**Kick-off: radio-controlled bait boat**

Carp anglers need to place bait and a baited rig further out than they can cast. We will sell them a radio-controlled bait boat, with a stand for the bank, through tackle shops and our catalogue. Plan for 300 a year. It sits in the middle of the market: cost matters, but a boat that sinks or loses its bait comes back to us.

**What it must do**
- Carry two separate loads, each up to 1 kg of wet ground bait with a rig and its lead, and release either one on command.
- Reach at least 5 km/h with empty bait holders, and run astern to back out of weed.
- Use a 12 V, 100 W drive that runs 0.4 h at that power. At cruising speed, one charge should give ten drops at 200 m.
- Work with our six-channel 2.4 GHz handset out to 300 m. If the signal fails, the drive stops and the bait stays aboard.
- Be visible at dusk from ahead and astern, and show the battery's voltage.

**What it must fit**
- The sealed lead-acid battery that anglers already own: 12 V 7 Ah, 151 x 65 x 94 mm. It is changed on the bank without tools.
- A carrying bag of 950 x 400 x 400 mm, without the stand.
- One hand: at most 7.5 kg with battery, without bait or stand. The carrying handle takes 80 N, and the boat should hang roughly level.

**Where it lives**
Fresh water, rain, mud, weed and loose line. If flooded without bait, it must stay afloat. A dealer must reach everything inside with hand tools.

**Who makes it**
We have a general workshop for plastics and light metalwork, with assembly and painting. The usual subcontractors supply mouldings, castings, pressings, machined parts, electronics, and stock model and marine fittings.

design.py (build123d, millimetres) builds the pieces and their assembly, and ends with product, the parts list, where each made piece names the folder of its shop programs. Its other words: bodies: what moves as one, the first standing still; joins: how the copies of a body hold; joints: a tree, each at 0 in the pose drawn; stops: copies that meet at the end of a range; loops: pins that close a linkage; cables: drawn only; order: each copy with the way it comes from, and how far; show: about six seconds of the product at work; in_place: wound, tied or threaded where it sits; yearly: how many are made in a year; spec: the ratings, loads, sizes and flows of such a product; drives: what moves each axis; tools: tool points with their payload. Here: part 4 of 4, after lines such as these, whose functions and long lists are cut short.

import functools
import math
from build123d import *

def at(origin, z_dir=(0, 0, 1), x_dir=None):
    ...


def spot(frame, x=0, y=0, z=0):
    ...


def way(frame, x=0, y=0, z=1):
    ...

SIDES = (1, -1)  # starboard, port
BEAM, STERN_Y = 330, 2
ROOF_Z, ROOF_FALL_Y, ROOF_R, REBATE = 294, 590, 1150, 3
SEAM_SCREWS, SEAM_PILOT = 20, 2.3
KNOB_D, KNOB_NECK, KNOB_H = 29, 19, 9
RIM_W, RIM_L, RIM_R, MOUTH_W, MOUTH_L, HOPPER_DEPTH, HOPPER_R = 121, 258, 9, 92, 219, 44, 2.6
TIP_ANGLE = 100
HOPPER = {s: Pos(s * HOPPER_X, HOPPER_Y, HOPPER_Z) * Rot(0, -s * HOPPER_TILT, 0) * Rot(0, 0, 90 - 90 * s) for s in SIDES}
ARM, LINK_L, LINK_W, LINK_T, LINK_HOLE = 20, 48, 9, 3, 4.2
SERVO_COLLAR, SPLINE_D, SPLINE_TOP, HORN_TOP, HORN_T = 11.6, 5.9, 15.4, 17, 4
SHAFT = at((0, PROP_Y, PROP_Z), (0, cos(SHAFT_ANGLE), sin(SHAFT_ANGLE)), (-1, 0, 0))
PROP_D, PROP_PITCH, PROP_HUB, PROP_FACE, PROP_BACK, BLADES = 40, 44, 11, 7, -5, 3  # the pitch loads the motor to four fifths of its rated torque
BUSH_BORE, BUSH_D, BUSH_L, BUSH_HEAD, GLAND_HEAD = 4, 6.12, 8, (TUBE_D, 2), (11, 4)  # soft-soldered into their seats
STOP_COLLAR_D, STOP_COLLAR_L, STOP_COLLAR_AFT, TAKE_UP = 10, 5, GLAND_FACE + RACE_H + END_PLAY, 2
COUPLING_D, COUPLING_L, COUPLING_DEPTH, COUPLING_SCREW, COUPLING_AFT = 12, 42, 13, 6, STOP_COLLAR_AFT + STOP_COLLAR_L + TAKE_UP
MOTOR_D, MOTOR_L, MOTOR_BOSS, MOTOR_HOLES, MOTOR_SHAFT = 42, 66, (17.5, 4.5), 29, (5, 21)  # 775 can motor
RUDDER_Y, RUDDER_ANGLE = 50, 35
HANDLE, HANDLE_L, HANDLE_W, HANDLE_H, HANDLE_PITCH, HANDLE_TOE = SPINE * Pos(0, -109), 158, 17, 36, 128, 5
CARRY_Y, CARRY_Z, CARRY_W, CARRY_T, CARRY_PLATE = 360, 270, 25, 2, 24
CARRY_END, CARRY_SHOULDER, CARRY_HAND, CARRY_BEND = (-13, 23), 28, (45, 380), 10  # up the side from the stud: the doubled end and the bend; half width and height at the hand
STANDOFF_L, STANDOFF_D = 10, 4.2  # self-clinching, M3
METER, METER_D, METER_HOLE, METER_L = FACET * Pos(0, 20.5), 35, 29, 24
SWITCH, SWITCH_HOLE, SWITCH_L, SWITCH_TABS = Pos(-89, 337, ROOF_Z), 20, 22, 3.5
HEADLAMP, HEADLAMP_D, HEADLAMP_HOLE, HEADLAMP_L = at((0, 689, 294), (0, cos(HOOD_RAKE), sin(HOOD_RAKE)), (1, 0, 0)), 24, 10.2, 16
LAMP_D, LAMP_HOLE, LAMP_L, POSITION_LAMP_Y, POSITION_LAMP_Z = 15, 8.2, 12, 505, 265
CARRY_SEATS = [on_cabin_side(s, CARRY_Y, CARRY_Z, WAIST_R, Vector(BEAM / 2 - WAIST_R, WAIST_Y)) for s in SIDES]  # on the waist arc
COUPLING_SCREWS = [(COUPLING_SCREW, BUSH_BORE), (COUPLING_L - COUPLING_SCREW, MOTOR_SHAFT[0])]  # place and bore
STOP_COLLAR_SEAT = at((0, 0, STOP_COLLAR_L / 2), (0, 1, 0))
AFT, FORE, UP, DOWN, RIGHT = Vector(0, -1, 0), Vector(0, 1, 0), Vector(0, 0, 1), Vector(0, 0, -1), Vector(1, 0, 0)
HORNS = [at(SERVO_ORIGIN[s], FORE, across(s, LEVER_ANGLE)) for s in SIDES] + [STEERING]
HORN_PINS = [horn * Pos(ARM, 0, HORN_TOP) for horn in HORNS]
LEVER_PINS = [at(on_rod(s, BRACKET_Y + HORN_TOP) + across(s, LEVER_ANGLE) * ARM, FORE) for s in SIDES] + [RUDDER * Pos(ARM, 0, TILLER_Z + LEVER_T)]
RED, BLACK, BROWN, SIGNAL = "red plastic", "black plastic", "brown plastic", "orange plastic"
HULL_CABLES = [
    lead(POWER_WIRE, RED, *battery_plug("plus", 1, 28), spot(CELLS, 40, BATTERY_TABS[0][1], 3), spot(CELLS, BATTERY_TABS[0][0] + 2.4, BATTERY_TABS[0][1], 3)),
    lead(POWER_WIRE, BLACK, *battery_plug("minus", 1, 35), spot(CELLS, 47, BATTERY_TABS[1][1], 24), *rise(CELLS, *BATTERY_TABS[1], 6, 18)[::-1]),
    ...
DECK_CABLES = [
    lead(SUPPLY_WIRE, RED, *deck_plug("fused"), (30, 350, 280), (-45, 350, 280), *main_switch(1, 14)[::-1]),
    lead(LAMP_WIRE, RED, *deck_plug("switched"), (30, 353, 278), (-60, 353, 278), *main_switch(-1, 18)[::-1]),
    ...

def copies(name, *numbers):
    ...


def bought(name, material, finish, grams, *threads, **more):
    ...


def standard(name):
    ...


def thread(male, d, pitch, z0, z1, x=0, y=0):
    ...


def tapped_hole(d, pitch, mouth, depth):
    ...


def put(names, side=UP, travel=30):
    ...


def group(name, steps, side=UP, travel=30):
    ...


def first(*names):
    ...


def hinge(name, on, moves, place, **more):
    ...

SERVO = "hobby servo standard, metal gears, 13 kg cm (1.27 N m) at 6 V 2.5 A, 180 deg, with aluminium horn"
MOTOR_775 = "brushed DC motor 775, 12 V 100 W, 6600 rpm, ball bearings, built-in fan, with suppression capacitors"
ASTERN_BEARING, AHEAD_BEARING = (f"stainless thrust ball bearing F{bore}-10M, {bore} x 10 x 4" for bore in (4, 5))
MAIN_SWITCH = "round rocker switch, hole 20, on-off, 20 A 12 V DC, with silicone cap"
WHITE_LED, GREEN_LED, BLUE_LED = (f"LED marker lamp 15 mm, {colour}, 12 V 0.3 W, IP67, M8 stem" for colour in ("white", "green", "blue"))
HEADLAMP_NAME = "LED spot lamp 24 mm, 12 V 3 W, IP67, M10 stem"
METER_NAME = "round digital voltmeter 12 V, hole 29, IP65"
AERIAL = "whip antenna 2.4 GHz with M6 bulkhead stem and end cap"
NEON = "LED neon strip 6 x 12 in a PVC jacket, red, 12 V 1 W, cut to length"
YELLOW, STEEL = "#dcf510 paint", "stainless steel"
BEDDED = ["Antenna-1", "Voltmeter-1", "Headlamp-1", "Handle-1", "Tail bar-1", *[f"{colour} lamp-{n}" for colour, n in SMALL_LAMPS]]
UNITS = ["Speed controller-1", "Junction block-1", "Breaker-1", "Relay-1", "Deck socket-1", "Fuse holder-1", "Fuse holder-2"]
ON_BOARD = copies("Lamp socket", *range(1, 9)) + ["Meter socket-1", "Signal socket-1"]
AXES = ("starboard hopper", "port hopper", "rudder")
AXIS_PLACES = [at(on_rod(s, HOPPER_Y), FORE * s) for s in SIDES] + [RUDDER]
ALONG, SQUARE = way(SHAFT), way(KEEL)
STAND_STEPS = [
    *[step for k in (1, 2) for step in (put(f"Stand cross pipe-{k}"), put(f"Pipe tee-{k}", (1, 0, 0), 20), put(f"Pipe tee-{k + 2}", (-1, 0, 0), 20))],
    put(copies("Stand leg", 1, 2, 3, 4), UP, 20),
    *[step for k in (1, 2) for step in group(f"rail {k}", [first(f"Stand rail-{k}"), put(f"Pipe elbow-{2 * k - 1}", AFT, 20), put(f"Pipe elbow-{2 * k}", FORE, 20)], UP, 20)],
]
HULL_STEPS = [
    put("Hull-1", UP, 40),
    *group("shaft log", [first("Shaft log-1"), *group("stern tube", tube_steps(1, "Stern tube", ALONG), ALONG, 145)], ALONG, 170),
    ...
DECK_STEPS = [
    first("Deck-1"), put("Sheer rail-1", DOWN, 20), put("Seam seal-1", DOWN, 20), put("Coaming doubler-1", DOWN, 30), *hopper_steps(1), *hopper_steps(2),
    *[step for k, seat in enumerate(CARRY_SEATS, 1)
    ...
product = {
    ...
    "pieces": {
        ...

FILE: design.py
        "Handle": bought("nylon bow handle, centres 128, M5 inserts", "PA6", BLACK, 32, *[thread(False, 5, 0.8, 0, 12, y=s * HANDLE_PITCH / 2) for s in SIDES]),
        "Hatch knob": bought("knurled knob 29, M5 brass insert", "PA6", BLACK, 7, thread(False, 5, 0.8, 0, KNOB_H - 2)),
        "Carrying strap": bought("polyester webbing strap 25 x 2, ends folded and sewn, 410 between its eyelets of 5.5", "fabric", "black cloth", 18, flexible=True),
        "Hatch edging": bought("EPDM edge trim for a 3 mm panel, cut to length", "rubber EPDM", "#2b2d31 plastic", 18, flexible=True),
        "Seam seal": bought("self-adhesive closed-cell EPDM foam tape 6 x 3, cut to length", "foam", "black rubber", 5, flexible=True),
        "Guard binding": bought("tinned copper binding wire 0.8, cut to length", "copper", "nickel", 0.1, flexible=True),
        "Knob seal": bought("EPDM sealing washer 5 x 16 x 1.5", "rubber EPDM", "black rubber", 0.3),
        "Antenna": bought(AERIAL, "TPU", BLACK, 10, thread(True, 6, 0.75, 0, -10)),
        "Antenna cap": bought(AERIAL, "PVC", RED, 0.5),
        "Antenna nut": bought(AERIAL, "brass", "nickel", 1.5, thread(False, 6, 0.75, 0, 3.2)),
        "Switch body": bought(MAIN_SWITCH, "PA6", BLACK, 4),
        "Switch rocker": bought(MAIN_SWITCH, "PC", BLACK, 1.6),
        "Switch cap": bought(MAIN_SWITCH, "silicone", "#23262f plastic", 1),
        "Voltmeter": bought(METER_NAME, "PC", BLACK, 20, thread(True, 28, 1.5, 0, -METER_L)),
        "Voltmeter nut": bought(METER_NAME, "PA6", BLACK, 2, thread(False, 28, 1.5, 0, 5)),
        "Starboard light strip": bought(NEON, "PVC", "#ff2a14 plastic", 8),
        "Port light strip": bought(NEON, "PVC", "#ff2a14 plastic", 8),
        "Headlamp": bought(HEADLAMP_NAME, "aluminium", "black paint", 10, thread(True, 10, 1, 0, -HEADLAMP_L)),
        "Headlamp lens": bought(HEADLAMP_NAME, "PC", "clear", 2),
        "Headlamp nut": bought("thin panel nut M10x1, hexagon 14, 3 thick, brass", "brass", "nickel", 2.3, thread(False, 10, 1, 0, 3)),
        "White lamp": bought(WHITE_LED, "brass", "black paint", 5, thread(True, 8, 0.75, 0, -LAMP_L)),
        "White lens": bought(WHITE_LED, "PC", "white plastic", 0.3),
        "Green lamp": bought(GREEN_LED, "brass", "black paint", 5, thread(True, 8, 0.75, 0, -LAMP_L)),
        "Green lens": bought(GREEN_LED, "PC", "#12c24a plastic", 0.6),
        "Blue lamp": bought(BLUE_LED, "brass", "black paint", 5, thread(True, 8, 0.75, 0, -LAMP_L)),
        "Blue lens": bought(BLUE_LED, "PC", "#5a78f0 plastic", 0.6),
        "Lamp nut": bought("thin panel nut M8x0.75, hexagon 10, 2 thick, brass", "brass", "nickel", 0.6, thread(False, 8, 0.75, 0, 2)),
        "Grommet": bought("flanged rubber bush 8 x 12 x 7.2, flange 16 x 2.4", "rubber", "black rubber", 0.8, flexible=True),
        "Servo case": bought(SERVO, "PA6-GF30", BLACK, 54),
        "Servo output": bought(SERVO, "brass", "brass", 1.5, thread(False, 3, 0.5, SPLINE_TOP, SPLINE_TOP - 6)),
        "Servo horn": bought(SERVO, "aluminium", "aluminium", 2.5, thread(False, 3, 0.5, HORN_TOP, HORN_TOP - HORN_T, ARM)),
        "Link screw": bought("shoulder screw 4 x 4, M3, A2", "stainless steel 304", STEEL, 1.4, thread(True, 3, 0.5, 0, -4)),
        "Motor case": bought(MOTOR_775, "steel", "zinc steel", 336, *[thread(False, 4, 0.7, 0, 6, s * MOTOR_HOLES / 2) for s in SIDES]),
        "Motor rotor": bought(MOTOR_775, "steel", "steel", 14),  # the shaft alone: the armature is weighed with the case
        "Propeller": bought(f"three-blade model boat propeller {PROP_D} x {PROP_PITCH}, left-hand pitch, bore 4, slotted for a drive pin", "PA6-GF30", BLACK, 3),
        "Coupling": bought("double universal-joint coupling 12 x 42, bores 4 and 5, 1.5 N m, 15000 rpm", "stainless steel 304", STEEL, 24,
                           *[tapped_hole(3, 0.5, at((0, COUPLING_D / 2, z), FORE), (COUPLING_D - bore) / 2) for z, bore in COUPLING_SCREWS]),
        "Astern race": bought(ASTERN_BEARING, "stainless steel 420", STEEL, 0.8),
        "Astern ring": bought(ASTERN_BEARING, "stainless steel 420", STEEL, 0.6),
        "Ahead race": bought(AHEAD_BEARING, "stainless steel 420", STEEL, 0.7),
        "Ahead ring": bought(AHEAD_BEARING, "stainless steel 420", STEEL, 0.5),
        "Lip seal": bought("rotary lip seal 4 x 8 x 2, NBR on a steel ring, to 10 m/s", "rubber NBR", "black rubber", 0.2),
        "Oiler cap": bought("vented push-on cap for a tube of 8, 14 deep, NBR", "rubber NBR", "black rubber", 0.7),
        "Stop collar": bought("shaft collar 4 x 10 x 5, tapped M3, A2", "stainless steel 304", STEEL, 2.4,
                              tapped_hole(3, 0.5, STOP_COLLAR_SEAT * Pos(0, 0, STOP_COLLAR_D / 2), (STOP_COLLAR_D - BUSH_BORE) / 2)),
        "Thrust washer": bought("ptfe washer M4, 4.3 x 9 x 0.8", "PTFE", "white plastic", 0.1),
        "Battery": bought("sealed lead-acid battery 12 V 7 Ah, 151 x 65 x 94", "ABS", "dark grey plastic", 2200),
        "Battery strap": bought("loop tape 20 wide, cut to length", "fabric", "black cloth", 5, flexible=True),
        "Strap flap": bought("hook tape 20 wide, cut to length", "fabric", "black cloth", 3, flexible=True),
        "Receiver": bought("radio receiver 2.4 GHz, 6 channels, 6 V, with fail-safe", "ABS", BLACK, 18),
        "Speed controller": bought("reversing speed controller for brushed motors, 12 V 40 A, waterproof, with low-voltage protection", "aluminium", "#b0242a plastic", 55),
        "Junction block": bought("junction block, 2 poles of 4 ways, 6 mm2, 41 A", "PA6", "grey plastic", 24),
        "Regulator": bought("switching regulator 12 V to 6 V, 8 A", "PVC", "blue plastic", 22),
        "Breaker": bought("thermal circuit breaker 10 A 12 V, self-resetting, SAE J553 type I", "PA6", BLACK, 18),
        "Relay": bought("sealed automotive relay, make contact 40 A, coil 12 V 0.15 A with diode", "PA6", BLACK, 32),
        "Battery socket": bought("XT60 socket, polarised, 60 A", "PA6", "#e8c020 plastic", 3.5),
        "Battery plug": bought("XT60 plug, polarised, 60 A", "PA6", "#e8c020 plastic", 3.5),
        "Deck socket": bought("keyed socket with a foot, 8 poles at 4.2, 9 A each", "PA6", "white plastic", 8),
        "Deck plug": bought("keyed plug, 8 poles at 4.2, 9 A each", "PA6", "white plastic", 4),
        "Fuse holder": bought("blade fuse holder 40 A", "PA6", BLACK, 12),
        "Fuse": bought("blade fuse 40 A 32 V", "PC", "orange plastic", 1.5),
        "Radio fuse": bought("blade fuse 7.5 A 32 V", "PC", "brown plastic", 1.5),
        "Lamp socket": bought("JST XH socket with plug, 2 poles, 3 A", "PA6", "white plastic", 0.5),
        "Meter socket": bought("JST XH socket with plug, 3 poles, 3 A", "PA6", "white plastic", 0.7),
        "Signal socket": bought("JST XH socket with plug, 4 poles, 3 A", "PA6", "white plastic", 0.9),
        "Board standoff": {"bought": f"STANDOFF M3x{STANDOFF_L}", "material": "steel", "finish": "zinc steel"},
        "Cable clip": bought("self-adhesive cable clip 10", "PA6", "white plastic", 1),
        "Hatch stud": standard("ISO4017 M5x18"),
        "Stud nut": standard("ISO4035 M5"),
        "Handle screw": standard("ISO7045 M5x12"),
        "Tail bar screw": standard("ISO7045 M3x25"),
        "Tail bar washer": bought("large washer ISO7093 M3, 9 x 0.8, A2", "stainless steel 304", STEEL, 0.35),
        "Tail bar nut": standard("ISO4032 M3"),
        "Drive nut": standard("ISO10511 M4"),
        "Drive pin": standard("ISO2338 1.5x8"),
        "Blade pin": standard("ISO2338 1.5x6"),
        "Bed nut": standard("CLINCH M4"),
        "Cross screw": standard("ISO7045 M3x18"),
        "Cross nut": standard("ISO10511 M3"),
        # The link screws, and all from here to the board screws, go in with a thread locker that is safe on plastics
        "Lever set screw": standard("ISO4026 M4x5"),
        "Set screw": standard("ISO4026 M3x4"),
        "Collar screw": standard("ISO4026 M3x3"),
        "Horn screw": standard("ISO7045 M3x6"),
        "Bed screw": standard("ISO4762 M4x8"),
        "Motor screw": standard("ISO4762 M4x6"),
        "Plate screw": standard("ISO4762 M4x8"),
        "Board screw": standard("ISO7045 M3x6"),
        "Servo screw": standard("TAPPING 3.5x13"),
        "Seam screw": standard("TAPPING 2.9x9.5"),
        "Insert": {"bought": "INSERT M4x6", "material": "brass", "finish": "brass"},
    },
    "bodies": {
        "frame": ["Hull-1", "Deck-1"],
        "propeller": ["Propeller-1", "Drive pin-1", "Drive nut-1", "Propeller shaft-1", "Astern race-1", "Stop collar-1", "Collar screw-1",
                      "Coupling-1", "Set screw-1", "Set screw-2", "Ahead race-1", "Motor rotor-1"],
        "rudder": ["Rudder blade-1", "Blade pin-1", "Rudder stock-1", "Tiller-1", "Set screw-3", "Link screw-6"],
        **{AXES[k - 1]: [f"{side} hopper-1", f"Hopper rod-{k}", f"Drive shaft-{k}", f"Hopper lever-{k}", f"Lever set screw-{k}", f"Link screw-{k + 3}",
                         *[name for kind in ("Rod saddle", "Cross screw", "Cross nut") for name in copies(kind, 2 * k - 1, 2 * k)]]
           for k, side in ((1, "Starboard"), (2, "Port"))},
        **{f"{axis} horn": [f"Servo output-{k}", f"Servo horn-{k}", f"Horn screw-{k}", f"Link screw-{k}"] for k, axis in enumerate(AXES, 1)},
        **{f"{axis} link": [f"Link-{k}"] for k, axis in enumerate(AXES, 1)},
        "rocker": ["Switch rocker-1"],
    },
    "joins": [
        *[["Hull-1", name, "glue"] for name in ("Shaft log-1", "Guard foot-1", "Rudder block-1", "Battery tray-1", *copies("Cable clip", 7, 8))],
        ["Hull-1", "Motor bed-1", "glue"],  # a thin film of elastic methacrylate under the whole foot, which stays below 60 C with the motor at its rated load
        *[[name, "Motor bed-1", "press"] for name in copies("Bed nut", 1, 2, 3, 4)], ["Oiler cap-1", "Oiler pipe-1", "press"],
        *[["Deck-1", name, "glue"] for name in ("Sheer rail-1", "Coaming doubler-1", "Hatch gasket-1", "Starboard bracket-1", "Port bracket-1", *copies("Pivot block", 1, 2),
                                                "Receiver-1", "Regulator-1", *copies("Side float", 1, 2), *copies("Cable clip", *range(1, 7)))],
        ["Seam seal-1", "Sheer rail-1", "glue"], ["Hatch edging-1", "Hatch cover-1", "glue"],
        ["Switch body-1", "Deck-1", "snap"],  # bedded in sealant too
        *[[name, "Deck-1", "glue"] for name in copies("Grommet", 1, 2)],  # in the same sealant, under the flange
        *[[name, "Deck-1", "glue"] for name in BEDDED],  # sealant that can be cut again; their nuts and screws hold them
        *[[name, "Coaming doubler-1", "glue"] for name in copies("Hatch stud", 1, 2, 3)],  # in the same sealant
        *[join for k in (1, 2) for join in ([f"Carrying plate-{k}", "Deck-1", "glue"], [f"Hatch stud-{k + 3}", f"Carrying plate-{k}", "glue"],
                                            ["Carrying strap-1", f"Stud nut-{k + 3}", "tie"])],  # these too; the strap hangs on the studs by its eyelets, under the knobs
        *[[f"Pivot pin-{k}", f"Pivot block-{k}", "glue"] for k in (1, 2)],  # left to set with a shim at the rod's end, which gives the end play
        *[[f"Rod saddle-{k}", "Starboard hopper-1" if k < 3 else "Port hopper-1", "glue"] for k in range(1, 5)],
        # The inserts are knurled and melted in
        *[[f"Insert-{k}", host, "press"] for k, host in enumerate(["Starboard bracket-1"] * 2 + ["Port bracket-1"] * 2, 1)],
        *[[name, "Backing strip-1", "press"] for name in copies("Board standoff", 1, 2, 3, 4)],
        *[[f"Lip seal-{k}", f"Gland bush-{k}", "press"] for k in (1, 2)],
        *[[f"{bush} bush-{k}", tube, "solder"] for k, tube in ((1, "Stern tube-1"), (2, "Rudder tube-1")) for bush in ("Outer", "Gland")],  # soft solder
        ["Stern tube-1", "Shaft log-1", "glue"], ["Oiler pipe-1", "Shaft log-1", "glue"], ["Rudder tube-1", "Rudder block-1", "glue"],  # potted in epoxy; the stern tube is filled with oil, the rudder tube packed with grease
        *[[name, "Rudder blade-1", "glue"] for name in ("Rudder stock-1", "Blade pin-1")],
        *[[rib, other, how] for rib in copies("Guard rib", 1, 2, 3, 4, 5) for other, how in (("Guard ring-1", "solder"), ("Shaft log-1", "glue"))],
        *[[name, "Guard ring-1", "solder"] for name in copies("Guard binding", 1, 2, 3, 4, 5)], ["Guard ring-1", "Guard foot-1", "glue"],
        ["Starboard light strip-1", "Tail bar-1", "glue"], ["Port light strip-1", "Tail bar-1", "glue"],  # the glue also fills the holes of their leads
        ["Bow float-1", "Battery tray-1", "glue"],
        ["Battery strap-1", "Battery tray-1", "tie"], ["Strap flap-1", "Battery strap-1", "tie"], ["Strap flap-1", "Battery-1", "tie"],  # drawn tight and shut by its hooks and loops
        *[[name, "Battery tray-1", "glue"] for name in UNITS + copies("Battery pad", 1, 2)],  # on double-sided tape, as are receiver, regulator and the battery's socket
        ["Battery socket-1", "Battery-1", "glue"],
        # Blades and pins stick in their spring contacts
        ["Fuse-1", "Fuse holder-1", "press"], ["Radio fuse-1", "Fuse holder-2", "press"], ["Battery plug-1", "Battery socket-1", "press"], ["Deck plug-1", "Deck socket-1", "press"],
        *[[name, "Lamp board-1", "solder"] for name in ON_BOARD],
        *[[fitting, tube, "glue"] for k in range(1, 5) for fitting, tube in (
            (f"Pipe tee-{k}", f"Stand leg-{k}"), (f"Pipe tee-{k}", f"Stand cross pipe-{2 - k % 2}"),
            (f"Pipe elbow-{k}", f"Stand leg-{k}"), (f"Pipe elbow-{k}", f"Stand rail-{(k + 1) // 2}"))],
        *[["Hull-1", elbow, "rests"] for elbow in copies("Pipe elbow", 1, 2, 3, 4)],
    ],
    "joints": [
        hinge("propeller", "frame", "propeller", SHAFT),
        *[hinge(axis, "frame", axis, place, range=span) for axis, place, span in zip(AXES, AXIS_PLACES, ([0, TIP_ANGLE], [0, TIP_ANGLE], [-RUDDER_ANGLE, RUDDER_ANGLE]))],
        *[hinge(f"{axis} horn", "frame", f"{axis} horn", place) for axis, place in zip(AXES, HORNS)],
        *[hinge(f"{axis} link", f"{axis} horn", f"{axis} link", place) for axis, place in zip(AXES, HORN_PINS)],
        hinge("main switch", "frame", "rocker", at(SWITCH.position, (1, 0, 0)), range=[0, 20], holds_by=["Switch rocker-1", "Switch body-1"]),
    ],
    "loops": [{"between": [f"{axis} link", axis], "at": list(place.position), "axis": list(way(place))} for axis, place in zip(AXES, LEVER_PINS)],
    "stops": [{"joint": axis, "at": 0, "between": [f"{axis.capitalize()}-1", "Deck-1"]} for axis in AXES[:2]],
    "drives": [
        {"joint": "propeller", "by": ["Motor case-1", "Motor rotor-1"], "rated": 0.11, "peak": 0.5, "speed": 6600 * 6},
        # A servo works for seconds at a time, and is rated for that at half of its stall torque
        *[{"joint": axis, "by": [f"Servo case-{k}", f"Servo output-{k}"], "rated": 0.6, "peak": 1.27, "speed": 300} for k, axis in enumerate(AXES, 1)],
    ],
    "tools": [{"on": f"{axis.capitalize()}-1", "at": list(spot(HOPPER[s], z=-HOPPER_DEPTH / 2)), "payload_kg": 1} for axis, s in zip(AXES, SIDES)],
    # Rails
    #   12 V, battery 7 Ah with its own keyed lead, XT60 (60 A, also for charging), 40 A fuse, junction block (41 A); 4 mm2.
    #     Drive: self-resetting 10 A breaker, relay (40 A), speed controller (40 A, reversing, neutral on loss of signal) -> motor; 4 mm2.
    #       6.7 A at full speed, 7.5 A towing, 8.3 A at the motor's rated load, 38 A at stall. A fouled propeller trips the breaker alone, in seconds; it closes again when cool.
    #       Under 10.8 V the controller halves the power: the boat slows and comes home, and radio and servos keep their supply.
    #     Radio and lamps, 5 A at most: 7.5 A fuse, deck plug (9 A), main switch (20 A); 0.75 mm2. The switch also feeds the relay's coil, so it cuts every drive.
    #       Lamp board, 0.6 A -> headlamp, two white and two position lamps, two tail strips, voltmeter; each on its keyed plug, the voltmeter's of three poles.
    #   6 V, regulator 8 A, on two plugs: receiver -> steering servo and both hopper servos, 2.5 A each at stall; their potentiometers are the only sensors.
    # Receiver plugs: starboard hopper, port hopper, rudder, throttle, lights, supply, supply; both hopper signals branch to the lamp board for the tipping flash.
    # All that passes between hull and deck goes through the deck plug, which is pulled through the hatch before the deck is lifted.
    "cables": HULL_CABLES + DECK_CABLES,
    "order": [
        *STAND_STEPS, *HULL_STEPS, *group("deck", DECK_STEPS, UP, 110), put(copies("Seam screw", *range(1, SEAM_SCREWS + 1)), DOWN, 12), put("Deck plug-1", SQUARE, 120),
        *group("battery", [first("Battery-1"), put("Battery socket-1", SQUARE, 10)], SQUARE, 200), put("Strap flap-1", SQUARE, 140), put("Battery plug-1", -RIGHT, 10),
        *group("hatch", [first("Hatch cover-1"), {"put": ["Hatch edging-1"], "in_place": "wound"}], UP, 40),
        put(copies("Knob seal", 1, 2, 3), UP, 15), put(copies("Hatch knob", 1, 2, 3), UP, 15),
        {"put": ["Carrying strap-1"], "in_place": "threaded"},
        *[put(f"{name}-{k}", way(seat), 15) for k, seat in enumerate(CARRY_SEATS, 4) for name in ("Knob seal", "Hatch knob")],
    ],
    "show": [
        {"light": True, "seconds": 0.4},
        {"move": {"propeller": -1080, "rudder": RUDDER_ANGLE}, "seconds": 1, "steady": True},
        {"move": {"propeller": -2160, "rudder": -RUDDER_ANGLE}, "seconds": 1, "steady": True},
        {"move": {"propeller": -2880, "rudder": 0}, "seconds": 0.7},
        {"move": {"starboard hopper": TIP_ANGLE}, "seconds": 1},
        {"move": {"port hopper": TIP_ANGLE}, "seconds": 1},
        {"move": {"starboard hopper": 0, "port hopper": 0, "propeller": -3960}, "seconds": 1.1},
    ],
    "spec": {
        "size": [BEAM, 820, None],
        "grams": 5800 + 600,
        "volts": 12, "watts": 100, "run_hours": 0.4,  # at the motor's rated 100 W; at full speed with its lamps lit the boat takes 7.5 A and runs 0.5 h, cruising at 4.5 km/h 1.5 h
        "loads": [{"on": "Handle-1", "newtons": 80, "way": [0, 0, 1], "at": [0, 360, ROOF_Z]},
                  {"on": "Carrying strap-1", "newtons": 80, "way": [0, 0, 1], "at": [0, CARRY_Y, CARRY_HAND[1]]}],
    },
}
